Subject: humidity switch for control cabinets

Hello,

We fit out control cabinets and lose electronics to condensation. We need a mechanical enclosure hygrostat: a small enclosed humidity switch for the mounting rail. Above the set humidity it feeds a heater, below it a fan. It must sense without any supply of its own. We would take 50,000 a year, at a works cost of 7 euros at most.

It goes on the EN 60715 hat rail, 35 x 7.5 mm with 1 mm lips. Ours measure 34.7 to 35.3 mm. Please stay within 55 mm wide, 75 mm high, 40 mm out from the rail's face, and 70 g. It must not creep along the rail in transport, and must take 100 N pressed down on its top, 20 mm out from the rail's face. Fitters remove it from the front with a screwdriver; a cable duct 60 mm deep runs 30 mm above it.

The load is 5 A resistive at 250 V AC. Solid wires up to 2.5 mm2 come from below, with clamp screws reached from the front. Protection is IP20. The case, and whatever carries live parts, must be V-0 material.

The setting runs from 35 to 95% RH on an evenly divided scale. It is turned by screwdriver and must not stand proud where it can be knocked. Fitters will force it against the ends of the scale with 0.5 Nm. Switching over and back may differ by 8% RH at most anywhere on the scale, and the set point should repeat within 5% RH at 50% and steady temperature. After a step in humidity it should have followed half of it in ten minutes. Cabinets work at 0 to 60 C and may stand for weeks in winter stores at 10% RH.

Our sister works, a maker of small cabinet controls, will build it. Their moulds may have one side slide each. Assembly is by hand, with one adjustment per unit.

Regards,
Purchasing, cabinet systems

The designer's answer:

**What a film can give**

With no supply for sensing, something has to move by itself when the air gets damp. I choose drawn polyamide film, which can be cut to an even width. I reckon with 0.013% growth for each 1% RH at 50%. On the 38.4 mm between two pins that is 0.005 mm. The growth is uneven: 0.0034 mm per 1% at 35% RH and 0.0154 at 95%, or 0.48 mm over the scale. The dry end is therefore the hard one.

For the contact I weigh a snap blade of our own against a bought subminiature microswitch. The 7 euro aim decides: the bought switch brings its silver contacts and its 5 A, 250 V rating with it, and needs no tools. I specify 0.04 mm differential travel, 0.5 N to operate and 0.35 N to release.

Could the film press it directly? With switch and setting in the same case, some 55 mm of film fits above the terminals even at the full 75 mm height. It grows 0.0049 mm per 1% at the dry end, so the switch's 0.04 mm alone costs 8% RH. That uses up the whole allowance. So a lever goes between them: the band pulls 5.5 mm from the pivot and the plunger sits at 16 mm, a ratio of 2.9. The 0.04 mm becomes 0.014 mm at the band.

The band also stretches. The switch's force changes by 0.15 N, or 0.44 N at the band. A single loop of 4.5 x 0.08 mm film has about 22 N/mm and gives 0.02 mm, which brings the dry end to (0.014 + 0.02) / 0.0034 = 10% RH. Four turns round both pins have 2.9 mm2 and about 90 N/mm. That brings it to 5.5% before pivot friction. One film as thick as the four plies would respond about sixteen times more slowly, since diffusion time goes with thickness squared. So the plies lie loose on each other.

**An even scale and a set point that stays put**

The dial moves the band's far end. A plain thread would do that, but the film moves 4.5 times as far per 1% at the damp end, so its scale would be crowded at one end. A cam can follow the film's curve. It falls 0.63 mm over 228 degrees, 38 degrees for each 10% RH. A setting lever follows it through an M2 screw with a flat tip. That screw is also the one adjustment: at 50%, 6 degrees are worth 1% RH.

A torsion spring of 0.6 mm wire turns this lever toward the cam with about 20 N mm. The band pulls back with 1.5 N x 5.9 mm = 9 N mm, so the screw stays on the cam.

The same spring protects the band in the winter store. With the dial at 95% and the air at 10%, the plunger bottoms and the band still wants to shorten by about 0.37 mm. Held rigidly it would pull 33 N. Instead it lifts the lever off the cam, which winds the spring up to about 21 N mm: 21 / 5.9 = 3.6 N, or 1.2 MPa.

Play is the next enemy, because 0.2 mm in a pivot is worth far more than the allowed 5% RH. The load on the setting lever's pivot swings between a slack band and a tight one, so its holes end in a 90 degree vee that stays seated on the post. The switch lever's load keeps its direction, and round holes do. The cam shaft sits on a cone near the follower's height, pressed down by a 5 N spring. With a friction coefficient of 0.2, cone, springs and screw hold the dial with some 8 N mm, against 0.8 from the cam's slope, so it stays where it is put.

At the ends of the scale a lug on the knob's flange meets a collar inside the cover. At 0.5 Nm and 7.1 mm radius that is 70 N on 1.35 x 1.7 mm, or 31 MPa, which acetal takes. With the cover off, two fins meet a brass post 8 degrees later. That post is for the calibration bench, not for 0.5 Nm.

**One board instead of a frame**

A stamped frame would hold the pivots well, but the switch and terminals would still need a board or wires. I let the 1.6 mm FR4 board carry everything: brass posts and spindle are soldered in beside the switch and a bought three-pole block. This saves a frame and all internal wiring. The board measures 42 x 59 mm, and the case round it 50 x 67 mm. The band runs diagonally across the board, its lower part under the front louvres.

**On and off the rail**

Two fixed hooks take the lower lip. The recess for the rail is 35.7 mm wide, because at 35.3 mm the widest rail would have hardly any play, less than a moulding's usual tolerance. For the upper lip a moulded springy foot would be the cheapest, but plastic under constant strain relaxes at 60 C. I use a sliding acetal catch with a steel spring, which presses with 4.6 N on the narrowest rail and 5.5 N on the widest. Friction at catch and hooks is then about 1.9 N, against a weight of 0.55 N.

A push from above lands on heels over the rail's edge. On the narrowest rail the unit drops 1 mm until they land, and 0.8 mm of the hooks stays behind the lip. At 20 mm from the rail's face 100 N also tips the unit, and the catch's nose holds about 60 N. Wings 1.1 mm wide would then see almost 50 MPa, and acetal has only some 45 left at 60 C. So they are 1.8 mm wide and see about 30 MPa. Snapping in strains them by 3%, once.

The cover's top wall is closed. Air slots there would leave bars 1.2 mm wide, which take the push only when it is spread over a hand's width. On the plain 1.8 mm wall 100 N from a thumb, on a patch 10 mm across, gives about 35 MPa, and polycarbonate has some 50 left at 60 C. Warm air leaves through the front louvres and side slots, which reach to 5 mm below the top.

For removal the catch has a handle. A tab with an eye ends flush with the case's top, or up to 0.9 mm above it on a rail, and a sloped gap in the base lets a screwdriver in from the front.

**Making it**

At 50,000 a year moulds and dies pay. Base and cover are polycarbonate V0 with 1.8 mm walls. The base's slide forms hook slots and catch grooves, and the cover's slide the lower air slots, the wire entries and the barbs. All other louvres open along the pull. Knob, cam shaft and catch are acetal, because they slide. The seat under the switch is glass-filled PBT V0. Both levers are folded from 0.46 mm stainless sheet in progressive dies. Posts, spindle and pins are cold-headed brass, which wastes less metal than turning and solders well. Bought are the switch, terminal block, three retaining clips and the M2 screw.

Assembly starts with soldering the board. Then come the switch lever, the band with its pins, and the setting lever with its spring still slack; it swings in to pick up the second pin. Two clips, the cam shaft, the friction spring with the third clip, the knob and the M2 screw follow. The catch and its spring snap into the base, then the board. The unit is calibrated in steady air, the screw is lacquered, and the cover snaps on.

**Against the brief**

- Size: met, 50 mm wide, 68 mm high with the catch on the widest rail, and 34.5 mm out from the rail's face, against 55, 75 and 40.
- Mass: met by estimate, about 56 g of 70.
- Rails of 34.7 to 35.3 mm: met as drawn. The 35.7 mm recess leaves the widest 0.4 mm of play. The catch has 2.8 mm of travel and needs 2.35 at most, with the unit down on its heels.
- Creep in transport: to be tested. Friction holds 3.5 times the weight; the buyer must name the jolts, as harder ones need a stronger catch spring.
- 100 N from above: to be tested. Heels, catch and top wall take it by calculation. At 60 C the catch's wings see about 30 of some 45 MPa, and the top wall under a thumb about 35 of some 50.
- Removal under the duct: to be tested. A blade at the gap's 66 degrees stands 22 mm above the case at the duct's front, plus half its shank.
- Heater above, fan below: damp air frees the plunger and dry air presses it, so the changeover contact can do it. The board's copper tracks to the clamps aren't in the model yet.
- 5 A at 250 V: switch and terminals are rated for it; the tracks' width and spacing must be worked out, heating and insulation are to be tested.
- Wiring: met, 2.5 mm2 clamps, entries below and screws in front.
- IP20: met; the wire entries narrow to 4.1 mm and the slots are 2 mm or less, against a 12.5 mm probe.
- V-0: met for base, cover, board and seat; to be confirmed when ordering switch and terminal block. The acetal knob, cam shaft and catch are not V-0, but carry nothing live.
- Scale: met as drawn, 35 to 95% in even steps. The dial is flush with its panel.
- 0.5 Nm at the ends: to be tested. Lug and collar take it by calculation, but part of the sideways push also reaches the spindle and its solder joint; how much must be worked out before release.
- 8% RH differential: to be tested. I expect 4 to 5% at 50% and just under 7% at the dry end.
- Repeat within 5% RH: to be tested, 4% expected.
- Half a step in ten minutes: to be tested, about five expected at room temperature. Near 0 C the film takes up water several times more slowly, so there I expect a miss; it needs thinner film in more plies.
- 0 to 60 C: to be tested. Nothing compensates the film's own thermal growth. At 80 millionths per K, less the board's 15, that is 0.0025 mm, or 0.5% RH per K at 50%: some 20% from 20 to 60 C. The buyer must say what drift is allowed; a smaller one needs a compensating bimetal.
- Store at 10% RH: the band is limited to 1.2 MPa; creep is to be tested.
- One slide per mould, one adjustment: met.
- 7 euros: not costed; parts, labour and tooling must be added up first. The bought switch, the board as chassis and the headed brass serve it.

The weakest point is the film's curve, which I have assumed. It must be measured before the cam's mould is cut.

design.py (build123d, millimetres) builds the pieces and their assembly, and ends with product, the parts list, where each made piece names the folder of its shop programs. Its other words: bodies: what moves as one, the first standing still; joins: how the copies of a body hold; joints: a tree, each at 0 in the pose drawn; holds_by: the pair that keeps a setting, or hand, or load; flexible: thin and springy; stops: copies that meet at the end of a range; followers: pushed along until they touch; springs: their two ends; order: each copy with the way it comes from, and how far; show: about six seconds of the product at work; stands: false if it is held, hung or bolted down; mounted: what a wall, door or bench holds; yearly: how many are made in a year; spec: the ratings, loads, sizes and flows of such a product; turn: leaves its place by turning; tools: tool points with their payload. Part 1 of 2:

FILE: design.py
"""Mechanical enclosure hygrostat for a 35 mm hat rail: 35 to 95% RH, one changeover contact, 250 V 5 A."""
from functools import cache
from math import acos, asin, atan2, cos, degrees, exp, radians, sin, sqrt, tan

from build123d import *

# Case frame: X right, Y up, Z from the rail's face to the front.

# Case
WIDTH, HEIGHT, CORNER, INNER_CORNER, ROOT = 50, 67, 2, 1, 0.5
WALL, RIB, DRAFT, PLAY = 1.8, 1.1, 0.75, 0.2
SEAM_Z, FRONT_Z, BEVEL, EDGE = 4, 32, 2.7, 0.6
DECK_Z = SEAM_Z - WALL
TONGUE_W, BARB, BARB_Z = 11, 0.7, DECK_Z - PLAY
PRESS, CRUSH_W = 0.2, 0.4  # crush ribs of the press fits

# Cover
DIAL = Vector(0, 15)
PANEL_R, PANEL_H, PANEL_X, PANEL_ANGLE, PANEL_END_SLOPE = 13, 2.5, 22, 45, 50
VENT_W, VENT_FOOT_Z = 2, 20  # none in the top wall, which a hand may lean on
LOUVRES, LOUVRE_PITCH, LOUVRE_Y, LOUVRE_END_X = 14, 3.25, -14.5, -0.5
BRACE_X, BRACE_SUNK = -22.3, 0.7
STAY_X, STAY_L = -9.2, 23  # upright rib behind the louvres
SIDE_VENT_X = 22.1
END_VENTS, END_VENT_PITCH, LOW_VENT_W, LOW_VENT_H = 13, 3.2, 1.5, 8
POLE_PITCH, TERMINAL = 7.62, Vector(5.2, -25.3)
PORT_XS = [TERMINAL.X + k * POLE_PITCH for k in (-2, -1, 0, 1)]
PORT_D, PORT_MOUTH, ENTRY_Z = 4.1, 6.2, 13.5
GUIDE_D, GUIDE_Z = 6.4, 27.5  # screwdriver guides behind the front
DIAL_HOLE, COLLAR_D, COLLAR_Z = 12.9, 16, 30.5
DOTS, DOT_STEP, DOT_FIRST, DOT_CIRCLE, DOT_D, DOT_DEPTH = 7, 38, 343, 8.6, 0.8, 0.6  # one for 10% RH, clockwise
SWEEP = (DOTS - 1) * DOT_STEP
RH_LOW, RH_HIGH, RH_AIR = 35, 95, 68  # the scale, and the air that the works are drawn in

# Base and board
BOARD_W, BOARD_H, BOARD_T, BOARD_Z, BOARD_CORNER = 42, 59, 1.6, 8.5, 0.5
TOOL_HOLE, TOOL_HOLE_D = Vector(-16, 26.5), 2
CLAW_Y, CLAW_W, CLAW_T, CLAW_H, CLAW_GRIP = 20, 3.6, 1.2, 3.5, 0.5
CLAW_SLIT = 1  # parts each claw from rim and deck, so that it springs from the skirt
CENTRING_X, CENTRING_Y = 14.5, 26  # ribs through the rim that centre the cover and the board
LEDGE_L, LEDGE_T, LEDGE_X, LEDGE_Y = 3, 1.3, 17, 11  # ribs under the board
RAIL_W, RAIL_SLOT, FOOT_H = 35.7, 1.3, 3.9  # foot for an EN 60715 hat rail 35 x 7.5, which is 34.7 to 35.3 wide; the widest has 0.4 of play
HOOK_X, HOOK_W, HOOK_T, HOOK_REACH, BEARER_X = 13, 7, 2, 1.8, 7  # fixed hooks and the ribs that bear on the rail
HEEL_X, HEEL_L, HEEL_LEAD = 18, 5, 0.8  # heels over the rail's upper edge, which take a load from above off the catch
TRACK_X, TRACK_W, TRACK_L = 6.5, 3.5, 9  # grooved walls that the rail catch slides in

# Rail catch, about the shoulder that its spring presses on the rail's upper edge
CATCH_Y, CATCH_TRAVEL = 16.6, 2.8  # at rest, a quarter mm inside the narrowest rail
CATCH_W, CATCH_HEAD, CATCH_REACH, CATCH_SLOT, CATCH_LAND, CATCH_RAMP = 9, 2.5, 1.1, 1.15, 0.3, 2.2
TAB_T, EYE_W, EYE_L = 1.6, 4.4, 2.4  # tab to the case's top edge, away from the wires, with an eye for a 4 mm screwdriver
PRY_LEAD = 0.8  # slope of the gap in the base's skirt, through which a screwdriver from the front reaches that eye
PUSH_L, PUSH_FREE, PUSH_COILS, NEST_W = 8, 11, 7, 7  # catch spring and its nest
TAB_Z, PUSH_Y = TAB_T - FOOT_H, CATCH_Y + CATCH_HEAD

# Knob and cam shaft
POINTER, RH_TURN = 195, SWEEP / (RH_HIGH - RH_LOW)
RH_SET = RH_LOW + (DOT_FIRST - POINTER) / RH_TURN
DIAL_RANGE = [POINTER - DOT_FIRST, POINTER - DOT_FIRST + SWEEP]
KNOB_D, KNOB_Z, KNOB_TOP_Z, FLANGE_D, FLANGE_T = 12.3, 28.5, 34.5, 16.5, 1.5
SLOT_L, SLOT_W, SLOT_DEPTH, MARK_W, MARK_DEPTH = 6.6, 1.7, 2.5, 1.2, 0.8  # the slot is deep enough for 0.5 N m
BARREL_D, BARREL_Z = 8.5, 17.1
HOLLOW_D, HOLLOW_Z = 5.2, 30.6  # room for spindle, spring and clip
SOCKET_D, SOCKET_FLAT, SOCKET_Z = 6.2, 2.7, 20.8  # flatted seat of the knob
CAM_R, CAM_Z, CAM_H, CAM_OVERRUN = 4.2, 13.8, 3, 10
SKIRT_D, SKIRT_Z, GATE_FLAT = 6, 9.8, 3.2
LUG_ANGLE, LUG_SPAN, LUG_H = 45, 30, 2.2  # lug on the flange that meets the cover's collar at each end of the scale
FIN_T, FIN_Z, FIN_LAG = 2.5, 21, 8  # the fins meet the stop post so many degrees later, when the cover is off
STOP_R, STOP_ANGLE, STOP_D, STOP_H, STOP_BORE, STOP_BORE_H = 9.5, 120, 5.5, 14, 4, 11
SPRING_D, SPRING_WIRE = 4.3, 0.5  # friction spring and catch spring
BRAKE_L, BRAKE_FREE, BRAKE_COILS = 5, 7.5, 5  # friction spring

# Posts and pins; heights from the board's face
FIT, END_PLAY = 0.1, 0.3
PIVOT_D, POST_H, SHOULDER_D, SHOULDER_H = 2.7, 12, 4, 3.5
TAIL_D, STOP_TAIL_D, TAIL_L, SOLDER_GAP, POINT = 2.9, 4.9, 2.4, 0.1, 0.2  # tails soldered in the board
SPINDLE_D, SPINDLE_H, JOURNAL_D, PLINTH_D, PLINTH_H = 2.9, 19, 3.9, 5.8, 1
CONE_Z, CONE_ANGLE = 7.3, 30  # the cone centres the cam at the follower's height, so that a tilt of the knob doesn't move it there
CLIP_GROOVE, CLIP_D, CLIP_T = 1.9, 4.5, 0.5  # DIN 6799 size 1.9
PIN_D, PIN_END, NECK_D, NECK_W, NECK_PLAY = 2.3, 1, 1.9, 0.8, 0.15

# Levers, each about its pivot, with the web toward -y
SHEET, BEND_R, LEVER_H, LEVER_CORNER = 0.46, 0.5, 6.5, 0.5
FOLD = SHEET + BEND_R
TRIP_PIVOT, TRIP_ANGLE, TRIP_PIN, TRIP_WEB = Vector(-12, -16), 45, Vector(0, 5.5), -3.5
TRIP_OUTLINE = [(-3, TRIP_WEB + FOLD), (18.5, TRIP_WEB + FOLD), (18.5, 0.2), (4.5, 8), (-3, 8)]
PAD_X, PAD_D, PAD_H = 16, 1.6, 0.5  # embossed pad that presses the plunger
SET_PIVOT, SET_ANGLE, SET_PIN, SET_WEB, SET_SLOT_ANGLE = Vector(8, 15), 165, Vector(-6.4, 1.2), -5.5, 270
SET_OUTLINE = [(-3, SET_WEB + FOLD), (10.2, SET_WEB + FOLD), (10.2, -3.2), (5, -3.2), (2.6, 1), (0.5, 4), (-7, 4), (-9, 2), (-9, -1), (-4.6, -1)]
VEE_ANGLE = 190  # the setting lever's pivot holes end in a vee that its spring holds on the post, so that their play doesn't shift the set point
SCREW_D, SCREW_L, SCREW_KEY, THREAD_H = 2, 5, 0.9, 0.5  # M2 calibration screw, in a collar drawn from the web; its flat tip rides on the cam

# Follower spring and band
WIRE, COIL_R, COIL_PITCH, COILS, COIL_Z, LEG_L = 0.6, 2, 0.65, 5, 0.8, 12
TANG_ANGLE, TANG_L, TANG_HOLE = 300, 9, 1.2  # the second leg hooks through the web
PRELOAD, COIL_LEAN = 60, 175  # 20 N mm toward the cam, over twice the band's pull; it lays the coils against the post
BAND_W, BAND_T, PLIES = 4.5, 0.08, 4  # drawn film; the plies lie loose on each other, so that the air reaches them
LAP = 4  # the film's ends overlap, and are heat-sealed there through all plies
SWELL, RH_SWELL, RH_CURVE = 0.005, 50, 40  # the taut band lengthens 0.005 for 1% at 50% RH, and e times as fast 40% higher

# Subminiature microswitch, about the middle of its mounting holes
SWITCH_L, SWITCH_H, SWITCH_T, SWITCH_FOOT, SWITCH_PITCH, SWITCH_HOLE = 19.8, 10.2, 6.4, 2.9, 9.5, 2.35
PLUNGER_X, PLUNGER_D, PLUNGER_L, PLUNGER_FREE, PLUNGER_TRAVEL = -2.5, 2, 2.8, 8.9, 1
PLUNGER_IN = 0.6
LEAD_XS, LEAD_OUT, LEAD_W, LEAD_T, LEAD_L, LEAD_HOLE = (-8, 0.8, 8), 1.2, 1.2, 0.5, 3.3, 1.5  # COM, NO, NC, bent down to the board
SEAT_H = SHOULDER_H + (LEVER_H - SWITCH_T) / 2
SEAT_D, SEAT_WEB, PEG_UP, PEG_DOWN = 4, 2, 3, 2  # seat under the switch

# Terminal block, about its middle pin
BLOCK_D, BLOCK_H, BLOCK_STEP, BLOCK_BACK = 8.2, 15.5, 10, 1.8
TOWER_W, TOWER_TOP, CAGE_W, CAGE_D, CAGE_H, CAGE_Z = 6, 5, 4, 5.5, 7, 2.5
CLAMP_D, CLAMP_L, CLAMP_HEAD, CLAMP_HEAD_H, CLAMP_MOUTH, CLAMP_PIN, CLAMP_HOLE, CLAMP_TURN = 3, 5.5, 3.9, 2, 3, 1, 1.3, 35

UP, DOWN = (Align.CENTER, Align.CENTER, Align.MIN), (Align.CENTER, Align.CENTER, Align.MAX)
FROM_X, FROM_Y, TO_Y = (Align.MIN, Align.CENTER), (Align.CENTER, Align.MIN), (Align.CENTER, Align.MAX)


def polar(r, angle):
    return Vector(r, 0).rotate(Axis.Z, angle)


def level(z):
    return Plane.XY.offset(z)


def sector(r, start, end):
    """A slice of a disc, under half a turn."""
    with BuildSketch() as part:
        Circle(r)
        Polygon((0, 0), *[polar(2 * r, angle) for angle in (start, (start + end) / 2, end)], align=None, mode=Mode.INTERSECT)
    return part.sketch


def swelling(rh):
    """What the band has lengthened in air of this humidity."""
    return SWELL * RH_CURVE * exp((rh - RH_SWELL) / RH_CURVE)


def cam_radius(rh):
    return CAM_R - CAM_RATIO * (swelling(rh) - swelling(RH_LOW))


# Places in the case frame
STOP_POST = DIAL + polar(STOP_R, STOP_ANGLE)
ON_BOARD = Pos(0, 0, BOARD_Z)
AT_TRIP = ON_BOARD * Pos(TRIP_PIVOT) * Pos(0, 0, SHOULDER_H) * Rot(0, 0, TRIP_ANGLE)
AT_SET = ON_BOARD * Pos(SET_PIVOT) * Pos(0, 0, SHOULDER_H) * Rot(0, 0, SET_ANGLE)
AT_SWITCH = AT_TRIP * Pos(PAD_X - PLUNGER_X, TRIP_WEB - PAD_H - PLUNGER_FREE + PLUNGER_IN, SEAT_H - SHOULDER_H)
AT_PEGS = [AT_SWITCH * Pos(side * SWITCH_PITCH / 2, 0) for side in (-1, 1)]
AT_LEADS = [AT_SWITCH * Pos(x, -SWITCH_FOOT - LEAD_OUT) for x in LEAD_XS]
PINS = [(AT_TRIP * Pos(TRIP_PIN)).position, (AT_SET * Pos(SET_PIN)).position]
SPAN = PINS[1] - PINS[0]
BAND_ANGLE = degrees(atan2(SPAN.Y, SPAN.X))
POST_HOLES = [(at, d + SOLDER_GAP) for at, d in ((TRIP_PIVOT, TAIL_D), (SET_PIVOT, TAIL_D), (DIAL, JOURNAL_D), (STOP_POST, STOP_TAIL_D))]
PLAIN_HOLES = [(TOOL_HOLE, TOOL_HOLE_D), *[(at.position, SWITCH_HOLE) for at in AT_PEGS]]
POLES = [Vector(x, TERMINAL.Y) for x in PORT_XS[1:]]  # heater 2, L, fan 3

# Places on the setting lever
CAM = (DIAL - SET_PIVOT).rotate(Axis.Z, -SET_ANGLE)
BAND_ARM = SET_PIN.cross(polar(1, BAND_ANGLE - SET_ANGLE)).Z
CAM_RATIO = CAM.X / BAND_ARM
SCREW_TIP = CAM.Y - SET_WEB - cam_radius(RH_SET)  # from the web's outer face
AT_SCREW = Location((CAM.X, SET_WEB, LEVER_H / 2), (-90, 0, 0))
COIL = polar(COIL_R - (WIRE + PIVOT_D - PLAY) / 2, COIL_LEAN)
LEG_ANGLE = degrees(atan2((CAM - COIL).Y, (CAM - COIL).X) + asin((COIL_R + (SKIRT_D + WIRE) / 2) / (CAM - COIL).length))  # the long leg lies on the cam shaft's skirt
AT_COIL = Location(COIL + (0, 0, COIL_Z), LEG_ANGLE)
COIL_TURN = round(360 * COILS + 180 + LEG_ANGLE - TANG_ANGLE, 1)
TANG_ROOT = COIL + polar(COIL_R + WIRE / 2, TANG_ANGLE + 90)
TANG_EYE = Vector(TANG_ROOT.X + (SET_WEB - TANG_ROOT.Y) / tan(radians(TANG_ANGLE)) - TANG_HOLE / 2, SET_WEB, COIL_Z + COIL_PITCH * COIL_TURN / 360)


def panel_outline(inset, z):
    """The raised panel: an arc round the dial and two flanks that run to the right edge."""
    r, x = PANEL_R - inset, PANEL_X - inset / tan(radians(PANEL_END_SLOPE))
    upper, nose, lower = (DIAL + polar(r, turn - PANEL_ANGLE) for turn in (90, 180, 270))
    ends = [(x, p.Y - (x - p.X) * tan(radians(PANEL_ANGLE))) for p in (lower, upper)]
    with BuildSketch(level(z)) as outline:
        with BuildLine():
            ThreePointArc(upper, nose, lower)
            Polyline(lower, *ends, upper)
        make_face()
    return outline.sketch


@cache
def cover_room():
    """The hollow of the cover."""
    ceiling, shift = FRONT_Z - WALL, WALL * (sqrt(2) - 1)
    with BuildPart() as room:
        with BuildSketch(level(SEAM_Z)):
            RectangleRounded(WIDTH - 2 * WALL, HEIGHT - 2 * WALL, INNER_CORNER)
        extrude(amount=ceiling - SEAM_Z, taper=DRAFT)
        fillet(room.edges().group_by(Axis.Z)[-1], ROOT)
        with BuildSketch(level(ceiling)), Locations((0, -BEVEL - shift)):
            RectangleRounded(WIDTH - 2 * (BEVEL + shift), HEIGHT, EDGE)
        extrude(amount=-ceiling, taper=-45, mode=Mode.INTERSECT)
        loft([panel_outline(shift, ceiling), panel_outline(shift + PANEL_H, ceiling + PANEL_H)], ruled=True)
    return room.part


@cache
def cover_vents():
    """Louvres and side slots, all open toward the front."""
    rows = [LOUVRE_Y + k * LOUVRE_PITCH for k in range(LOUVRES)]
    reach = 2 * BEVEL
    with BuildPart() as vents:
        with BuildSketch(level(FRONT_Z)):
            with Locations([(0, y) for y in rows]):
                Rectangle(WIDTH, VENT_W)
        extrude(amount=-BEVEL - WALL, taper=DRAFT)
        with BuildSketch(level(FRONT_Z)):
            Polygon((-WIDTH, -HEIGHT / 2), (PANEL_X - BEVEL, LOUVRE_Y - VENT_W), (LOUVRE_END_X, DIAL.Y), (LOUVRE_END_X, HEIGHT / 2), (-WIDTH, HEIGHT / 2), align=None)
            add(panel_outline(0, 0), mode=Mode.SUBTRACT)
        extrude(amount=-reach, mode=Mode.INTERSECT)
        with BuildSketch(level(FRONT_Z - BRACE_SUNK)):
            with Locations((BRACE_X, HEIGHT / 2)):
                Rectangle(RIB, HEIGHT, align=TO_Y)
        extrude(amount=-reach, taper=-DRAFT, mode=Mode.SUBTRACT)
        with BuildSketch(level(FRONT_Z)):
            with Locations([(x, y) for x in (BRACE_X - RIB / 2 - reach + FIT / 2, SIDE_VENT_X) for y in rows]):
                Rectangle(reach, VENT_W, align=FROM_X)
        extrude(amount=VENT_FOOT_Z - FRONT_Z, taper=DRAFT)
    return vents.part


@cache
def cover_inlets():
    """Air slots and wire entries in the lower wall."""
    wall = Plane.XZ.offset(HEIGHT / 2)
    with BuildPart() as inlets:
        with BuildSketch(wall):
            with Locations((0, VENT_FOOT_Z)), GridLocations(END_VENT_PITCH, 0, END_VENTS, 1):
                Rectangle(LOW_VENT_W, LOW_VENT_H, align=FROM_Y)
        extrude(amount=-BEVEL, taper=DRAFT)
        with Locations(wall), Locations([(x, ENTRY_Z) for x in PORT_XS]):
            Cylinder(PORT_D / 2, BEVEL, align=DOWN)
            Cone(PORT_D / 2, PORT_MOUTH / 2 + PLAY, (PORT_MOUTH - PORT_D) / 2, align=DOWN)
    return inlets.part


def dial_hole():
    with BuildPart() as hole:
        with BuildSketch(level(COLLAR_Z)), Locations(DIAL):
            Circle(DIAL_HOLE / 2)
        extrude(amount=2 * PANEL_H, taper=-DRAFT)
    return hole.part


def make_cover():
    ports = [(x, TERMINAL.Y) for x in PORT_XS]
    with BuildPart() as tongue:
        with BuildSketch(level(SEAM_Z)), Locations(((WIDTH - WALL) / 2, 0)):
            Rectangle(WALL, TONGUE_W)
        extrude(amount=-SEAM_Z, taper=DRAFT)
        chamfer(tongue.edges().group_by(Axis.Z)[0].sort_by(Axis.X)[0], BARB)
        with Locations((WIDTH / 2 - WALL, 0, BARB_Z)):  # the barb catches under the base's deck
            Box(2 * BARB, TONGUE_W, SEAM_Z - BARB_Z, align=UP, mode=Mode.SUBTRACT)
    with BuildPart() as cover:
        with BuildSketch(level(SEAM_Z)):
            RectangleRounded(WIDTH, HEIGHT, CORNER)
        extrude(amount=FRONT_Z - SEAM_Z, taper=DRAFT)
        fillet(cover.edges().group_by(Axis.Z)[-1], EDGE)
        with BuildSketch(level(FRONT_Z)), Locations((0, -BEVEL)):  # bevel at the sides and the top
            RectangleRounded(WIDTH - 2 * BEVEL, HEIGHT, EDGE)
        extrude(amount=-FRONT_Z, taper=-45, mode=Mode.INTERSECT)
        loft([panel_outline(0, FRONT_Z), panel_outline(PANEL_H, FRONT_Z + PANEL_H)], ruled=True)
        add([cover_room(), cover_vents(), cover_inlets()], mode=Mode.SUBTRACT)
        with BuildSketch(level(COLLAR_Z)), Locations(DIAL):  # the collar's ends are the dial's stops
            add(sector(COLLAR_D / 2, DOT_FIRST + LUG_SPAN / 2, DOT_FIRST + 360 - SWEEP - LUG_SPAN / 2), rotation=LUG_ANGLE)
        extrude(amount=FRONT_Z + PANEL_H - WALL - COLLAR_Z)
        with BuildSketch(level(FRONT_Z - WALL)), Locations((STAY_X, LOUVRE_Y - VENT_W)):
            Rectangle(RIB + FIT, STAY_L, align=FROM_Y)
        extrude(amount=-WALL, taper=DRAFT)
        with BuildSketch(level(GUIDE_Z)), Locations(ports):
            Circle(GUIDE_D / 2)
        extrude(amount=FRONT_Z - WALL - GUIDE_Z)
        with Locations(level(FRONT_Z)), Locations(ports):
            CounterSinkHole(PORT_D / 2, PORT_MOUTH / 2, FRONT_Z - GUIDE_Z, 90)
        add(dial_hole(), mode=Mode.SUBTRACT)
        with BuildSketch(level(FRONT_Z + PANEL_H)), Locations(DIAL), PolarLocations(DOT_CIRCLE, DOTS, DOT_FIRST, -SWEEP, endpoint=True):
            Circle(DOT_D / 2)
        extrude(amount=-DOT_DEPTH, mode=Mode.SUBTRACT)
        with PolarLocations(0, 2):
            add(tongue.part)
    return cover.part


@cache
def rail_slots():
    """The slots in the fixed hooks for the rail's lower lip"""
    with BuildPart() as slots:
        with BuildSketch(), Locations((0, -RAIL_W / 2)), GridLocations(2 * HOOK_X, 0, 2, 1):
            Rectangle(HOOK_W + 2 * PLAY, HOOK_REACH + PLAY, align=FROM_Y)
        extrude(amount=-RAIL_SLOT)
    return slots.part


@cache
def catch_grooves():
    """The grooves for the rail catch's wings"""
    with BuildPart() as grooves:
        with BuildSketch(Plane.XZ.offset(-RAIL_W / 2 - TRACK_L)), GridLocations(2 * TRACK_X - WALL, 0, 2, 1):
            Rectangle(WALL + PLAY, WALL + 2 * PLAY, align=TO_Y)
        extrude(amount=TRACK_L, taper=DRAFT)
    return grooves.part


@cache
def claw_windows():
    """The windows under the claws that hold the board"""
    with BuildPart() as windows:
        with BuildSketch(), GridLocations(BOARD_W + 2 * PLAY - WALL, 2 * CLAW_Y, 2, 2):
            Rectangle(WALL, CLAW_W + 2 * PLAY)
        extrude(amount=BOARD_Z + FIT, taper=DRAFT)
    return windows.part


@cache
def claw_slits():
    """The room beside and behind the claws' arms"""
    width = (WIDTH - BOARD_W) / 2 - WALL + CLAW_SLIT
    with BuildPart() as slits:
        with BuildSketch(level(BOARD_Z)), GridLocations(WIDTH - 2 * WALL + PLAY - width, 2 * CLAW_Y, 2, 2):
            Rectangle(width, CLAW_W + 2 * CLAW_SLIT)
        extrude(amount=CLAW_T - BOARD_Z, taper=DRAFT)
    return slits.part


def claws():
    """Four spring arms with a barb and a long lead-in."""
    edge, back, skirt, top = BOARD_W / 2, BOARD_W / 2 + PLAY + CLAW_T, (WIDTH - WALL) / 2, BOARD_Z + CLAW_H
    with BuildPart() as arms:
        with BuildSketch(Plane.XZ) as outline:
            Polygon((edge - CLAW_GRIP, 0), (skirt, 0), (skirt, CLAW_T), (back, CLAW_T), (back - PLAY, top), (edge + FIT, top), (edge - CLAW_GRIP, BOARD_Z + BARB), align=None)
            fillet(outline.vertices().sort_by_distance((back, CLAW_T))[0], ROOT)
            mirror(about=Plane.YZ)
        extrude(amount=HEIGHT / 2, both=True)
        with BuildSketch(), GridLocations(0, 2 * CLAW_Y, 1, 2):
            Rectangle(WIDTH, CLAW_W)
        extrude(amount=top, taper=DRAFT, mode=Mode.INTERSECT)
    return arms.part


def make_base():
    inset, pocket_x, pocket_y = WALL + PLAY, BOARD_W / 2 + PLAY, BOARD_H / 2 + PLAY
    rim_x, ledge_x = WIDTH / 2 - inset, WIDTH / 2 - WALL + BARB - FIT
    with BuildPart() as base:
        with BuildSketch(level(SEAM_Z)):
            RectangleRounded(WIDTH, HEIGHT, CORNER)
        extrude(amount=-SEAM_Z, taper=DRAFT)
        fillet(base.edges().group_by(Axis.Z)[0], EDGE)
        with BuildSketch():  # hollow back
            RectangleRounded(WIDTH - 2 * WALL, HEIGHT - 2 * WALL, INNER_CORNER)
        extrude(amount=DECK_Z, taper=DRAFT, mode=Mode.SUBTRACT)
        fillet(base.edges(Select.LAST).group_by(Axis.Z)[-1], ROOT)
        with BuildSketch(level(SEAM_Z)):  # rim
            RectangleRounded(WIDTH - 2 * inset, HEIGHT - 2 * inset, EDGE)
        extrude(amount=BOARD_Z - SEAM_Z, taper=DRAFT)
        with BuildSketch(level(BOARD_Z)):
            RectangleRounded(2 * pocket_x, 2 * pocket_y, BOARD_CORNER)
        extrude(amount=SEAM_Z - BOARD_Z, taper=DRAFT, mode=Mode.SUBTRACT)
        fillet(base.edges(Select.LAST).group_by(Axis.Z)[0], ROOT / 2)
        with BuildSketch(level(SEAM_Z)):  # ledges
            with GridLocations(LEDGE_X, 2 * pocket_y + WALL - LEDGE_L, 3, 2):
                Rectangle(LEDGE_T, LEDGE_L)
            with GridLocations(2 * pocket_x + WALL - LEDGE_L, 2 * LEDGE_Y, 2, 2):
                Rectangle(LEDGE_L, LEDGE_T)
        extrude(amount=BOARD_Z - BOARD_T - SEAM_Z, taper=DRAFT)
        with BuildSketch(level(SEAM_Z)):  # centring ribs
            with GridLocations(2 * CENTRING_X, 0, 2, 1):
                Rectangle(RIB, HEIGHT - 2 * WALL)
            with GridLocations(0, 2 * CENTRING_Y, 1, 2):
                Rectangle(WIDTH - 2 * WALL, RIB)
            Rectangle(BOARD_W, BOARD_H, mode=Mode.SUBTRACT)
        extrude(amount=BOARD_Z - SEAM_Z - ROOT, taper=DRAFT)
        add(claw_slits(), mode=Mode.SUBTRACT)
        add(claws())
        with BuildSketch(Plane.XZ):  # notches with a ramp for the cover's tongues
            Polygon((BOARD_W / 2, 0), (WIDTH, 0), (WIDTH, BOARD_Z), (BOARD_W / 2, BOARD_Z), (BOARD_W / 2, SEAM_Z), (rim_x, SEAM_Z), (ledge_x, DECK_Z + BARB), (ledge_x, DECK_Z), (BOARD_W / 2, DECK_Z), align=None)
            mirror(about=Plane.YZ)
        extrude(amount=TONGUE_W / 2 + PLAY, both=True, mode=Mode.SUBTRACT)
        with BuildSketch(level(DECK_Z)):  # fixed hooks, heels and the catch's track
            with Locations((0, HOOK_REACH - RAIL_W / 2)), GridLocations(2 * HOOK_X, 0, 2, 1):
                Rectangle(HOOK_W, HOOK_REACH + HOOK_T, align=TO_Y)
            for x, width, length in ((HEEL_X, WALL, HEEL_L), (TRACK_X, TRACK_W, TRACK_L)):
                with Locations((0, RAIL_W / 2)), GridLocations(2 * x, 0, 2, 1):
                    Rectangle(width, length, align=FROM_Y)
        extrude(amount=-DECK_Z - FOOT_H, taper=DRAFT)
        with BuildSketch(Plane.YZ), Locations((RAIL_W / 2, -FOOT_H)):  # their lead-in for the rail
            Polygon((0, 0), (HEEL_LEAD, 0), (0, 2 * HEEL_LEAD), align=None)
        extrude(amount=WIDTH / 2, both=True, mode=Mode.SUBTRACT)
        with BuildSketch(level(DECK_Z)), GridLocations(2 * BEARER_X, 0, 2, 1):
            Rectangle(RIB, RAIL_W + 2 * PLAY)
        extrude(amount=-DECK_Z, taper=DRAFT)
        with BuildSketch(level(DECK_Z)), Locations((0, PUSH_Y + CATCH_TRAVEL)):  # nest of the catch spring; its mouth stops the catch
            Rectangle(NEST_W, PUSH_L - CATCH_TRAVEL + WALL, align=FROM_Y)
            Rectangle(SPRING_D + PLAY, PUSH_L - CATCH_TRAVEL, align=FROM_Y, mode=Mode.SUBTRACT)
        extrude(amount=TAB_Z + PLAY - DECK_Z, taper=DRAFT)
        with BuildSketch(Plane.YZ), Locations((HEIGHT / 2, 0)):  # gap for the screwdriver that draws the catch back
            Polygon((0, 0), (0, SEAM_Z), (-PRY_LEAD, DECK_Z), (-2 * WALL, DECK_Z), (-2 * WALL, 0), align=None)
        extrude(amount=EYE_W / 2, both=True, mode=Mode.SUBTRACT)
        add([rail_slots(), claw_windows(), catch_grooves()], mode=Mode.SUBTRACT)
    return base.part


def make_rail_catch():
    """It slides behind the closed deck; two barbed wings snap in past the track's end"""
    wing_x, barb_y, tab_l = TRACK_X - FIT, CATCH_Y - RAIL_W / 2 - TRACK_L, HEIGHT / 2 - CATCH_Y
    with BuildPart() as catch:
        with BuildSketch(level(-PLAY)) as wings:
            Polygon((0, 0), (0, -CATCH_HEAD), (wing_x - WALL, -CATCH_HEAD), (wing_x - WALL, barb_y - CATCH_RAMP), (wing_x - 2 * PLAY, barb_y - CATCH_RAMP),
                    (TRACK_X + BARB, barb_y - CATCH_LAND), (TRACK_X + BARB, barb_y), (wing_x, barb_y), (wing_x, 0), align=None)
            fillet(wings.vertices().sort_by_distance((wing_x - WALL, -CATCH_HEAD))[0], ROOT)
            mirror(about=Plane.YZ)
        extrude(amount=-WALL)
        with BuildSketch(level(TAB_Z)):  # head
            Rectangle(CATCH_W, CATCH_HEAD, align=TO_Y)
        extrude(amount=DECK_Z - FIT - TAB_Z, taper=DRAFT)
        with BuildSketch(level(TAB_Z)) as tab:
            Rectangle(CATCH_W, tab_l, align=TO_Y)
            fillet(tab.vertices().group_by(Axis.Y)[0], CORNER)
            with Locations((0, WALL - tab_l)):
                RectangleRounded(EYE_W, EYE_L, ROOT, align=FROM_Y, mode=Mode.SUBTRACT)
        extrude(amount=-TAB_T)
        with BuildSketch(Plane.YZ):  # nose
            Polygon((-CATCH_RAMP, -CATCH_SLOT), (-CATCH_RAMP, -FOOT_H), (CATCH_REACH, -FOOT_H), (CATCH_REACH, -CATCH_SLOT), align=None)
        extrude(amount=CATCH_W / 2, both=True)
        with BuildSketch(Plane.YZ), Locations((CATCH_REACH, 0)):  # its lead-in
            Polygon((-CATCH_RAMP, -FOOT_H), (0, -FOOT_H), (0, -CATCH_SLOT - CATCH_LAND), align=None)
        extrude(amount=CATCH_W, both=True, mode=Mode.SUBTRACT)
    return catch.part


def make_board():
    leads = [(at, CLAMP_HOLE) for at in POLES] + [(at.position, LEAD_HOLE) for at in AT_LEADS]
    with BuildPart() as board:
        with BuildSketch():
            RectangleRounded(BOARD_W, BOARD_H, BOARD_CORNER)
            for at, d in POST_HOLES + PLAIN_HOLES + leads:
                with Locations((at.X, at.Y)):
                    Circle(d / 2, mode=Mode.SUBTRACT)
        extrude(amount=BOARD_T)
    return board.part


def ribbed_peg(hole_d, length):
    """A peg with three crush ribs and a lead-in"""
    with BuildPart() as peg:
        Cylinder((hole_d + PRESS) / 2, length, align=UP)
        chamfer(peg.edges().sort_by(Axis.Z)[-1], 2 * POINT)
        with BuildSketch():
            Circle((hole_d - PLAY) / 2)
            with PolarLocations(0, 3):
                Rectangle(hole_d, CRUSH_W, align=FROM_X)
        extrude(amount=length, mode=Mode.INTERSECT)
    return peg.part


def make_knob():
    """The pointer lies along +x."""
    top, fin_r = KNOB_TOP_Z - KNOB_Z, (FLANGE_D - FIN_T) / 2 - PLAY
    meet = FIN_LAG + degrees(acos((STOP_R**2 + fin_r**2 - ((STOP_D + FIN_T) / 2) ** 2) / (2 * STOP_R * fin_r)))
    root_t = FIN_T + 2 * (KNOB_Z - BOARD_Z - STOP_H) * tan(radians(DRAFT))
    with BuildPart() as knob:
        for d, h in ((FLANGE_D, FLANGE_T), (KNOB_D, top)):
            with BuildSketch():
                Circle(d / 2)
            extrude(amount=h, taper=DRAFT)
            fillet(knob.edges().group_by(Axis.Z)[-1], 2 * POINT)
        with BuildSketch(level(FLANGE_T)):
            add(sector(COLLAR_D / 2 - PLAY, LUG_ANGLE - LUG_SPAN / 2, LUG_ANGLE + LUG_SPAN / 2))
        extrude(amount=LUG_H)
        with BuildSketch(level(top)):
            SlotOverall(SLOT_L, SLOT_W)
        extrude(amount=-SLOT_DEPTH, taper=DRAFT, mode=Mode.SUBTRACT)
        with BuildSketch(level(top)):  # pointer
            Rectangle(KNOB_D, MARK_W, align=FROM_X)
        extrude(amount=-MARK_DEPTH, mode=Mode.SUBTRACT)
        with BuildSketch():
            Circle(BARREL_D / 2)
        extrude(amount=BARREL_Z - KNOB_Z, taper=DRAFT)
        for angle in (STOP_ANGLE - DOT_FIRST - meet, STOP_ANGLE - DOT_FIRST + SWEEP + meet):  # a stop fin for each end of the scale
            with BuildSketch():
                SlotCenterPoint(polar(fin_r / 2, angle), polar(fin_r, angle), root_t)
            extrude(amount=FIN_Z - KNOB_Z, taper=DRAFT)
        with BuildSketch(level(SOCKET_Z - KNOB_Z)):
            Circle(SOCKET_D / 2)
            split(bisect_by=Plane.YZ.offset(-SOCKET_FLAT))
        extrude(amount=BARREL_Z - SOCKET_Z, mode=Mode.SUBTRACT)
        with BuildSketch(level(SOCKET_Z - KNOB_Z)):
            Circle(HOLLOW_D / 2)
        extrude(amount=HOLLOW_Z - SOCKET_Z, taper=DRAFT, mode=Mode.SUBTRACT)
    return knob.part


def seat_cone(foot_d):
    """The cam shaft's seat on the spindle, from the board's face."""
    rise = 1 / tan(radians(CONE_ANGLE)) / 2
    with BuildPart() as seat, Locations((0, 0, CONE_Z - (foot_d - JOURNAL_D) * rise)):
        Cone(foot_d / 2, SPINDLE_D / 2, (foot_d - SPINDLE_D) * rise, align=UP)
    return seat.part


def cam_point(rh):
    """Where the screw's flat tip touches the cam at this setting."""
    slope = CAM_RATIO * swelling(rh) / radians(RH_CURVE * RH_TURN)
    return Vector(cam_radius(rh), -slope).rotate(Axis.Z, SET_ANGLE - 90 - DOT_FIRST + (rh - RH_LOW) * RH_TURN)


def make_cam_shaft():
    """The pointer lies along +x."""
    with BuildPart() as shaft:
        with Locations((0, 0, CAM_H)):
            add(ribbed_peg(SOCKET_D, SOCKET_Z - CAM_Z - CAM_H))
        split(bisect_by=Plane.YZ.offset(FIT / 2 - SOCKET_FLAT))
        with BuildSketch():  # the cam falls as the band swells
            with BuildLine():
                spiral = Spline([cam_point(rh) for rh in range(RH_LOW - CAM_OVERRUN, RH_HIGH + CAM_OVERRUN + 1, 4)])
                Line(spiral @ 1, spiral @ 0)
            make_face()
            split(bisect_by=Plane.YZ.offset(GATE_FLAT), keep=Keep.BOTTOM)
        extrude(amount=CAM_H)
        with BuildSketch():
            Circle(SKIRT_D / 2)
        extrude(amount=SKIRT_Z - CAM_Z, taper=DRAFT)
        chamfer(shaft.edges().sort_by(Axis.Z)[0], 2 * POINT)
        with BuildSketch(level(SOCKET_Z - CAM_Z)):
            Circle((SPINDLE_D + FIT) / 2)
        extrude(amount=CAM_Z - SOCKET_Z, taper=-DRAFT, mode=Mode.SUBTRACT)
        with Locations((0, 0, BOARD_Z - CAM_Z)):
            seat = add(seat_cone(JOURNAL_D + FIT), mode=Mode.SUBTRACT)
        extrude(seat.faces().sort_by(Axis.Z)[0], amount=CONE_Z, taper=-DRAFT, mode=Mode.SUBTRACT)
    return shaft.part


def coil_spring(length):
    with BuildPart() as spring:
        Cylinder(SPRING_D / 2, length, align=UP)
        Hole(SPRING_D / 2 - SPRING_WIRE)
    return spring.part


def make_friction_spring():
    return coil_spring(BRAKE_L)


def make_catch_spring():
    return coil_spring(PUSH_L)


def stud(tail_d, *steps):
    """A brass stud on the board: its tail, then steps of (diameter, height)."""
    with BuildPart() as body:
        with Locations((0, 0, -TAIL_L)):
            Cylinder(tail_d / 2, TAIL_L, align=UP)
        for d, h in steps:
            Cylinder(d / 2, h, align=UP)
        rims = body.edges().filter_by(GeomType.CIRCLE).sort_by(Axis.Z)
        chamfer([rims[0], rims[-1]], POINT)
    return body.part


def groove(root_d, z, width):
    with BuildPart() as ring:
        with BuildSketch(level(z)):
            Circle(root_d)
            Circle(root_d / 2, mode=Mode.SUBTRACT)
        extrude(amount=width)
    return ring.part


CLIP_Z, SPINDLE_CLIP_Z = SHOULDER_H + LEVER_H + END_PLAY, SOCKET_Z + BRAKE_L - BOARD_Z
CLIP_SEAT, SPINDLE_CLIP_SEAT = ((CLIP_GROOVE, z - FIT / 2, CLIP_T + FIT / 2) for z in (CLIP_Z, SPINDLE_CLIP_Z))
NECKS = [(NECK_D, z - NECK_W / 2, NECK_W) for z in (SHEET / 2, LEVER_H - SHEET / 2)]


def make_pivot_post():
    with BuildPart() as post:
        add(stud(TAIL_D, (SHOULDER_D, SHOULDER_H), (PIVOT_D - PLAY, POST_H)))
        add(groove(*CLIP_SEAT), mode=Mode.SUBTRACT)
    return post.part


def spindle_blank():
    with BuildPart() as spindle:
        add([stud(JOURNAL_D, (PLINTH_D, PLINTH_H), (JOURNAL_D, CONE_Z), (SPINDLE_D, SPINDLE_H)), seat_cone(JOURNAL_D)])
    return spindle.part


def make_spindle():
    """The cam shaft turns on it"""
    with BuildPart() as spindle:
        add(spindle_blank())
        add(groove(*SPINDLE_CLIP_SEAT), mode=Mode.SUBTRACT)
    return spindle.part


def make_stop_post():
    with BuildPart() as post:
        add(stud(STOP_TAIL_D, (STOP_D, STOP_H)))
        with Locations((0, 0, STOP_H)):
            Hole(STOP_BORE / 2, STOP_BORE_H)
    return post.part


def pin_blank():
    with BuildPart() as pin:
        with Locations((0, 0, -PIN_END)):
            Cylinder(PIN_D / 2, LEVER_H + 2 * PIN_END, align=UP)
        chamfer(pin.edges().filter_by(GeomType.CIRCLE), POINT)
    return pin.part


def make_band_pin():
    with BuildPart() as pin:
        add(pin_blank())
        add([groove(*neck) for neck in NECKS], mode=Mode.SUBTRACT)
    return pin.part


def cheek(outline, pin, slot_angle):
    """A lever's side, with the open seat of the band pin."""
    with BuildSketch() as side:
        Polygon(*outline, align=None)
        SlotCenterPoint(pin + polar(PIN_D, slot_angle), pin + polar(NECK_PLAY / 2, slot_angle), NECK_D + NECK_PLAY, mode=Mode.SUBTRACT)
        fillet(side.vertices().filter_by(lambda v: v.Y > 0 and Vector(v).length > SHOULDER_D and (Vector(v) - pin).length > PIN_D / 2), LEVER_CORNER)
    return side.sketch


def trip_cheek():
    with BuildSketch() as side:
        add(cheek(TRIP_OUTLINE, TRIP_PIN, 180))
        Circle(PIVOT_D / 2, mode=Mode.SUBTRACT)
    return side.sketch


def set_cheek():
    with BuildSketch() as pivot_hole:  # both flanks of the square vee touch the post
        with Locations((-PLAY / 2, -PLAY / 2)):
            Circle(PIVOT_D / 2)
            Rectangle(PIVOT_D / 2, PIVOT_D / 2, align=Align.MIN)
        fillet(pivot_hole.vertices().sort_by_distance((PIVOT_D, PIVOT_D))[0], LEVER_CORNER)
    with BuildSketch() as side:
        add(cheek(SET_OUTLINE, SET_PIN, SET_SLOT_ANGLE))
        add(pivot_hole.sketch, rotation=VEE_ANGLE - 45, mode=Mode.SUBTRACT)
    return side.sketch


def channel(outline, side):
    """A web along x, with a bend to a cheek at its foot and its top."""
    (start, y), (end, _) = outline[:2]
    with BuildPart() as lever:
        with BuildSketch(Plane.YZ.offset(start)), Locations((y - FOLD, LEVER_H / 2)):
            section = RectangleRounded(LEVER_H, LEVER_H, FOLD, align=FROM_X)
            offset(section, -SHEET, mode=Mode.SUBTRACT)
            Rectangle(FOLD, LEVER_H, align=FROM_X, mode=Mode.INTERSECT)
        extrude(amount=end - start)
        with BuildSketch(level(0), level(LEVER_H - SHEET)):
            add(side)
        extrude(amount=SHEET)
    return lever.part


def make_switch_lever():
    with BuildPart() as lever:
        add(channel(TRIP_OUTLINE, trip_cheek()))
        for y, mode in ((TRIP_WEB, Mode.ADD), (TRIP_WEB + SHEET, Mode.SUBTRACT)):
            with Locations(Plane.XZ.offset(-y)), Locations((PAD_X, LEVER_H / 2)):
                Cone(PAD_D / 2 + PAD_H, PAD_D / 2, PAD_H, align=UP, mode=mode)
    return lever.part


def make_setting_lever():
    with BuildPart() as lever:
        add(channel(SET_OUTLINE, set_cheek()))
        with Locations(AT_SCREW):
            Cylinder((SCREW_D + SHEET) / 2, SHEET + THREAD_H, align=UP)
            Hole(SCREW_D / 2)
        with Locations(Location(TANG_EYE, (90, 0, 0))):
            Hole(TANG_HOLE / 2)
    return lever.part


def make_follower_spring():
    """A left-hand torsion spring; the long leg points along +x."""
    with BuildPart() as spring:
        with BuildLine() as path:
            coil = Helix(COIL_PITCH, COIL_PITCH * COIL_TURN / 360, COIL_R, lefthand=True, mode=Mode.PRIVATE).rotate(Axis.Z, -90)
            Line((LEG_L, -COIL_R), coil @ 0)
            add(coil)
            Line(coil @ 1, coil @ 1 + polar(TANG_L, 180 - COIL_TURN))
        with BuildSketch(Plane.YZ.offset(LEG_L)), Locations((-COIL_R, 0)):
            Circle(WIRE / 2)
        sweep(path=path.wire(), transition=Transition.TRANSFORMED)
    return spring.part


RUN = SPAN.length - BAND_T / 2


def make_band():
    """One strip, wound round both pins; the origin is on the setting lever's pin."""
    with BuildPart() as band:
        with BuildSketch():
            for r, end, mode in ((PIN_D / 2 + PLIES * BAND_T, -PIN_D / 2, Mode.ADD), (PIN_D / 2, -PIN_D / 2 - LAP, Mode.SUBTRACT)):
                with BuildLine():
                    Polyline((-RUN, r + BAND_T), (end, r + BAND_T), (end, r), (0, r))
                    ThreePointArc((0, r), (r, 0), (0, -r))
                    Line((0, -r), (-RUN, -r))
                    TangentArc((-RUN, -r), (-RUN, r + BAND_T), tangent=(-1, 0))
                make_face(mode=mode)
        extrude(amount=BAND_W / 2, both=True)
    return band.part


def make_switch_seat():
    with BuildPart() as seat:
        with BuildSketch(), GridLocations(SWITCH_PITCH, 0, 2, 1):
            Circle(SEAT_D / 2)
        extrude(amount=-SEAT_H, taper=DRAFT)
        with BuildSketch():
            Rectangle(SWITCH_PITCH, SEAT_WEB)
        extrude(amount=-SEAT_H, taper=DRAFT)
        with GridLocations(SWITCH_PITCH, 0, 2, 1):
            add([ribbed_peg(SWITCH_HOLE, PEG_UP), Location((0, 0, -SEAT_H), (180, 0, 0)) * ribbed_peg(SWITCH_HOLE, PEG_DOWN)])
    return seat.part


def make_clip():
    with BuildPart() as clip:
        with BuildSketch():
            Circle(CLIP_D / 2)
            Circle(CLIP_GROOVE / 2, mode=Mode.SUBTRACT)
            Rectangle(CLIP_D, 0.85 * CLIP_GROOVE, align=FROM_X, mode=Mode.SUBTRACT)
        extrude(amount=CLIP_T)
    return clip.part


def make_calibration_screw():
    with BuildPart() as screw:
        with Locations((0, 0, -SCREW_L)):
            Cylinder(SCREW_D / 2, SCREW_L, align=UP)
        chamfer(screw.edges().sort_by(Axis.Z)[0], SCREW_D / 4)
        with BuildSketch():
            RegularPolygon(SCREW_KEY / 2, 6, major_radius=False)
        extrude(amount=-SCREW_L / 2, mode=Mode.SUBTRACT)
    return screw.part


PLUNGER_TIP = Location((PLUNGER_X, PLUNGER_FREE, SWITCH_T / 2), (90, 0, 0))


def make_switch_case():
    with BuildPart() as case:
        with BuildSketch() as outline:
            with Locations((0, -SWITCH_FOOT)):
                Rectangle(SWITCH_L, SWITCH_H, align=FROM_Y)
            chamfer(outline.vertices(), 2 * POINT)
            with GridLocations(SWITCH_PITCH, 0, 2, 1):
                Circle(SWITCH_HOLE / 2, mode=Mode.SUBTRACT)
        extrude(amount=SWITCH_T)
        with Locations(PLUNGER_TIP):
            Cylinder((PLUNGER_D + FIT) / 2, PLUNGER_L + PLUNGER_TRAVEL, align=UP, mode=Mode.SUBTRACT)
    return case.part


def make_switch_plunger():
    with BuildPart() as plunger:
        Cylinder(PLUNGER_D / 2, PLUNGER_L, align=UP)
        fillet(plunger.edges().sort_by(Axis.Z)[0], 0.4 * PLUNGER_D)
    return plunger.part


def make_switch_terminal():
    with BuildPart() as lead:
        with BuildSketch(Plane.YZ), Locations((-LEAD_W / 2, (SWITCH_T + LEAD_W) / 2)):
            Rectangle(LEAD_OUT + LEAD_W / 2, LEAD_W, align=(Align.MIN, Align.MAX))
            Rectangle(LEAD_W, (SWITCH_T + LEAD_W) / 2 + SEAT_H + LEAD_L, align=(Align.MIN, Align.MAX))
        extrude(amount=LEAD_T / 2, both=True)
    return lead.part


def make_terminal_housing():
    with BuildPart() as housing:
        Box(3 * POLE_PITCH, BLOCK_D, BLOCK_STEP, align=UP)
        with Locations((0, (BLOCK_D - BLOCK_BACK) / 2)):  # grooved back wall
            Box(3 * POLE_PITCH, BLOCK_BACK, BLOCK_H, align=UP)
            with Locations((0, 0, BLOCK_H)):
                Box(3 * POLE_PITCH - BLOCK_BACK, BLOCK_BACK / 2, BLOCK_BACK, mode=Mode.SUBTRACT)
        for x in (-POLE_PITCH, 0, POLE_PITCH):  # screw towers
            with BuildSketch(level(BLOCK_STEP)), Locations((x, -BLOCK_D / 2)):
                RectangleRounded(TOWER_W, BLOCK_D - BLOCK_BACK / 2, 1, align=FROM_Y)
            with BuildSketch(level(BLOCK_H)), Locations((x, 0)):
                RectangleRounded(TOWER_TOP, TOWER_TOP, 2)
            loft()
        with Locations((0, -BLOCK_D / 2)), GridLocations(POLE_PITCH, 0, 4, 1):  # creepage grooves
            Box(POLE_PITCH - TOWER_W - PLAY, CAGE_W, BLOCK_STEP, align=UP, mode=Mode.SUBTRACT)
        with GridLocations(POLE_PITCH, 0, 3, 1):
            with Locations((0, CAGE_D / 2, CAGE_Z)):
                Box(CAGE_W, BLOCK_D, CAGE_H, align=(*TO_Y, Align.MIN), mode=Mode.SUBTRACT)
            with Locations((0, 0, CAGE_Z + CAGE_H)):
                Cylinder(PORT_D / 2, BLOCK_H, align=UP, mode=Mode.SUBTRACT)
            Hole(CLAMP_PIN / 2)
    return housing.part


MOUTH_Z = ENTRY_Z - BOARD_Z


def make_terminal_clamp():
    with BuildPart() as clamp:
        with Locations((0, 0, CAGE_Z)):
            Box(CAGE_W, CAGE_D, CAGE_H, align=UP)
        with Locations((0, 0, MOUTH_Z)):  # takes 2.5 mm2, IEC 60999
            Box(CLAMP_MOUTH, CAGE_D, CLAMP_MOUTH, mode=Mode.SUBTRACT)
            Cylinder(CLAMP_D / 2, CAGE_H, align=UP, mode=Mode.SUBTRACT)
        with Locations((0, 0, -LEAD_L)):
            Cylinder(CLAMP_PIN / 2, LEAD_L + CAGE_Z, align=UP)
    return clamp.part


def make_terminal_screw():
    with BuildPart() as screw:
        Cylinder(CLAMP_HEAD / 2, CLAMP_HEAD_H, align=UP)
        fillet(screw.edges().sort_by(Axis.Z)[-1], 2 * POINT)
        with Locations((0, 0, CLAMP_HEAD_H)):
            Box(CLAMP_HEAD, CLAMP_D / 4, CLAMP_HEAD_H, mode=Mode.SUBTRACT)
        with Locations((0, 0, -CLAMP_L)):
            Cylinder(CLAMP_D / 2, CLAMP_L, align=UP)
    return screw.part

CASE = Location((0, 0, HEIGHT / 2), (90, 0, 0))  # upright, as on its rail

if __name__ == "__main__":
    board = CASE * ON_BOARD
    dial = CASE * Pos(DIAL) * Rot(0, 0, POINTER)
    post, clip, pin = make_pivot_post(), make_clip(), make_band_pin()
    lead, clamp, screw = make_switch_terminal(), make_terminal_clamp(), make_terminal_screw()
    assembly = Compound(children=[
        CASE * make_base(),  # Base-1
        CASE * make_cover(),  # Cover-1
        CASE * Location((0, CATCH_Y, 0), 180) * make_rail_catch(),  # Rail catch-1
        CASE * Location((0, PUSH_Y, 0), (-90, 0, 0)) * make_catch_spring(),  # Catch spring-1
        board * Pos(0, 0, -BOARD_T) * make_board(),  # Circuit board-1
        *[board * Pos(at) * post for at in (TRIP_PIVOT, SET_PIVOT)],  # Pivot post
        *[board * Pos(at) * Pos(0, 0, z) * clip for at, z in ((TRIP_PIVOT, CLIP_Z), (SET_PIVOT, CLIP_Z), (DIAL, SPINDLE_CLIP_Z))],  # Retaining clip
        board * Pos(DIAL) * make_spindle(),  # Spindle-1
        board * Pos(STOP_POST) * make_stop_post(),  # Stop post-1
        dial * Pos(0, 0, SOCKET_Z) * make_friction_spring(),  # Friction spring-1
        dial * Pos(0, 0, CAM_Z) * make_cam_shaft(),  # Cam shaft-1
        dial * Pos(0, 0, KNOB_Z) * make_knob(),  # Knob-1
        CASE * AT_SET * make_setting_lever(),  # Setting lever-1
        CASE * AT_SET * AT_COIL * make_follower_spring(),  # Follower spring-1
        CASE * AT_TRIP * make_switch_lever(),  # Switch lever-1
        CASE * AT_SET * AT_SCREW * Location((0, 0, SCREW_TIP - SCREW_L), (180, 0, 0)) * make_calibration_screw(),  # Calibration screw-1
        *[CASE * Pos(at) * pin for at in PINS],  # Band pin
        CASE * Location(PINS[1] + (0, 0, LEVER_H / 2), BAND_ANGLE) * make_band(),  # Sensing band-1
        CASE * AT_SWITCH * make_switch_seat(),  # Switch seat-1
        CASE * AT_SWITCH * make_switch_case(),  # Microswitch case-1
        CASE * AT_SWITCH * PLUNGER_TIP * Pos(0, 0, PLUNGER_IN) * make_switch_plunger(),  # Microswitch plunger-1
        *[CASE * at * lead for at in AT_LEADS],  # Microswitch terminal
        board * Pos(TERMINAL) * make_terminal_housing(),  # Terminal block housing-1
        *[board * Pos(at) * clamp for at in POLES],  # Terminal block clamp
        *[board * Pos(at) * Location((0, 0, MOUTH_Z + CLAMP_MOUTH / 2 + CLAMP_L), CLAMP_TURN) * screw for at in POLES],  # Terminal block screw
    ])


def spot(at, z=0):
    """A point of the case frame, raised by z, in the product's frame."""
    return list((CASE * Pos(at) * Pos(0, 0, z)).position)


def way(angle, length=1):
    """A direction in the plane of the board, in the product's frame."""
    return [length * cos(radians(angle)), 0, length * sin(radians(angle))]


def three(name):
    return [f"{name}-{k}" for k in (1, 2, 3)]


FRONT, BACK = [0, -1, 0], [0, 1, 0]
SWELLING = [swelling(rh) - swelling(RH_AIR) for rh in (RH_LOW, RH_HIGH)]
STROKE = [-PLUNGER_IN, PLUNGER_TRAVEL - PLUNGER_IN]
TAKE_UP = [swelling(RH_LOW) - swelling(RH_SET), STROKE[1] * TRIP_PIN.Y / PAD_X]  # once the plunger is home, the band holds the lever off the cam against its spring
GREY = "#dfe1ee plastic"
SWITCH = "subminiature microswitch 20 x 10 x 6.4, changeover, 5 A 250 V, operates at 0.5 N, releases at 0.35 N, differential travel 0.04, long angled PCB pins"
BLOCK = "terminal block, 3 poles, pcb 7.62 mm, 2.5 mm2, 400 V, 16 A"

product = {
    "name": "Mechanical enclosure hygrostat",
    "yearly": 50000,
    "pieces": {
        "Base": {"folder": "base", "material": "PC V0", "finish": GREY},
        "Cover": {"folder": "cover", "material": "PC V0", "finish": GREY},
        "Rail catch": {"folder": "rail_catch", "material": "acetal (POM)", "finish": GREY},
        "Catch spring": {"folder": "catch_spring", "material": "stainless spring steel 301", "finish": "stainless steel"},
        "Circuit board": {"folder": "board", "material": "FR4", "finish": "#17603f plastic"},
        "Pivot post": {"folder": "pivot_post", "material": "brass C260", "finish": "brass"},
        "Spindle": {"folder": "spindle", "material": "brass C260", "finish": "brass"},
        "Stop post": {"folder": "stop_post", "material": "brass C260", "finish": "brass"},
        "Band pin": {"folder": "band_pin", "material": "brass C260", "finish": "brass"},
        "Friction spring": {"folder": "friction_spring", "material": "stainless spring steel 301", "finish": "stainless steel"},
        "Follower spring": {"folder": "follower_spring", "material": "stainless spring steel 301", "finish": "stainless steel", "flexible": True},
        "Cam shaft": {"folder": "cam_shaft", "material": "acetal (POM)", "finish": "black plastic"},
        "Knob": {"folder": "knob", "material": "acetal (POM)", "finish": "black plastic"},
        "Setting lever": {"folder": "setting_lever", "material": "stainless steel 304", "finish": "stainless steel",
                          "threads": [{"male": False, "d": SCREW_D, "pitch": 0.4, "from": list(AT_SCREW.position), "to": list((AT_SCREW * Pos(0, 0, SHEET + THREAD_H)).position)}]},
        "Switch lever": {"folder": "switch_lever", "material": "stainless steel 304", "finish": "stainless steel"},
        "Sensing band": {"folder": "band", "material": "PA6", "finish": "#e8e8dc plastic", "flexible": True},
        "Switch seat": {"folder": "switch_seat", "material": "PBT-GF30 V0", "finish": "black plastic"},
        "Retaining clip": {"bought": f"DIN6799 {CLIP_GROOVE}", "finish": "blackened steel"},
        "Calibration screw": {"bought": f"ISO4026 M{SCREW_D}x{SCREW_L}", "material": "stainless steel 304", "finish": "stainless steel"},
        "Microswitch case": {"bought": SWITCH, "material": "pbt", "finish": "black plastic", "grams": 1.5},
        "Microswitch plunger": {"bought": SWITCH, "material": "pbt", "finish": "black plastic", "grams": 0.02},
        "Microswitch terminal": {"bought": SWITCH, "material": "brass", "finish": "tin", "grams": 0.05},
        "Terminal block housing": {"bought": BLOCK, "material": "pa66", "finish": "#4c4f60 plastic", "grams": 2.2},
        "Terminal block clamp": {"bought": BLOCK, "material": "brass, tinned", "finish": "tin", "grams": 0.8,
                                 "threads": [{"male": False, "d": CLAMP_D, "pitch": 0.5, "from": [0, 0, MOUTH_Z + CLAMP_MOUTH / 2], "to": [0, 0, CAGE_Z + CAGE_H]}]},
        "Terminal block screw": {"bought": BLOCK, "material": "zinc steel", "finish": "zinc steel", "grams": 0.5,
                                 "threads": [{"male": True, "d": CLAMP_D, "pitch": 0.5, "from": [0, 0, 0], "to": [0, 0, -CLAMP_L]}]},
    },
    "bodies": {
        "case": ["Base-1"],
        "knob": ["Knob-1", "Cam shaft-1"],
        "catch": ["Rail catch-1"],
        "setting lever": ["Setting lever-1", "Calibration screw-1"],
        "band anchor": ["Band pin-2"],
        "band": ["Sensing band-1", "Band pin-1"],
        "switch lever": ["Switch lever-1"],
        "plunger": ["Microswitch plunger-1"],
    },
    "joins": [
        ["Cover-1", "Base-1", "snap"],
        ["Circuit board-1", "Base-1", "snap"],
        ["Rail catch-1", "Base-1", "snap"],
        ["Knob-1", "Cam shaft-1", "press"],
        ["Calibration screw-1", "Setting lever-1", "glue"],  # locking lacquer, put on after calibration
        ["Switch seat-1", "Circuit board-1", "press"],
        ["Switch seat-1", "Microswitch case-1", "press"],
        *[[copy, "Circuit board-1", "solder"] for copy in ("Pivot post-1", "Pivot post-2", "Spindle-1", "Stop post-1", *three("Microswitch terminal"), *three("Terminal block clamp"))],
    ],
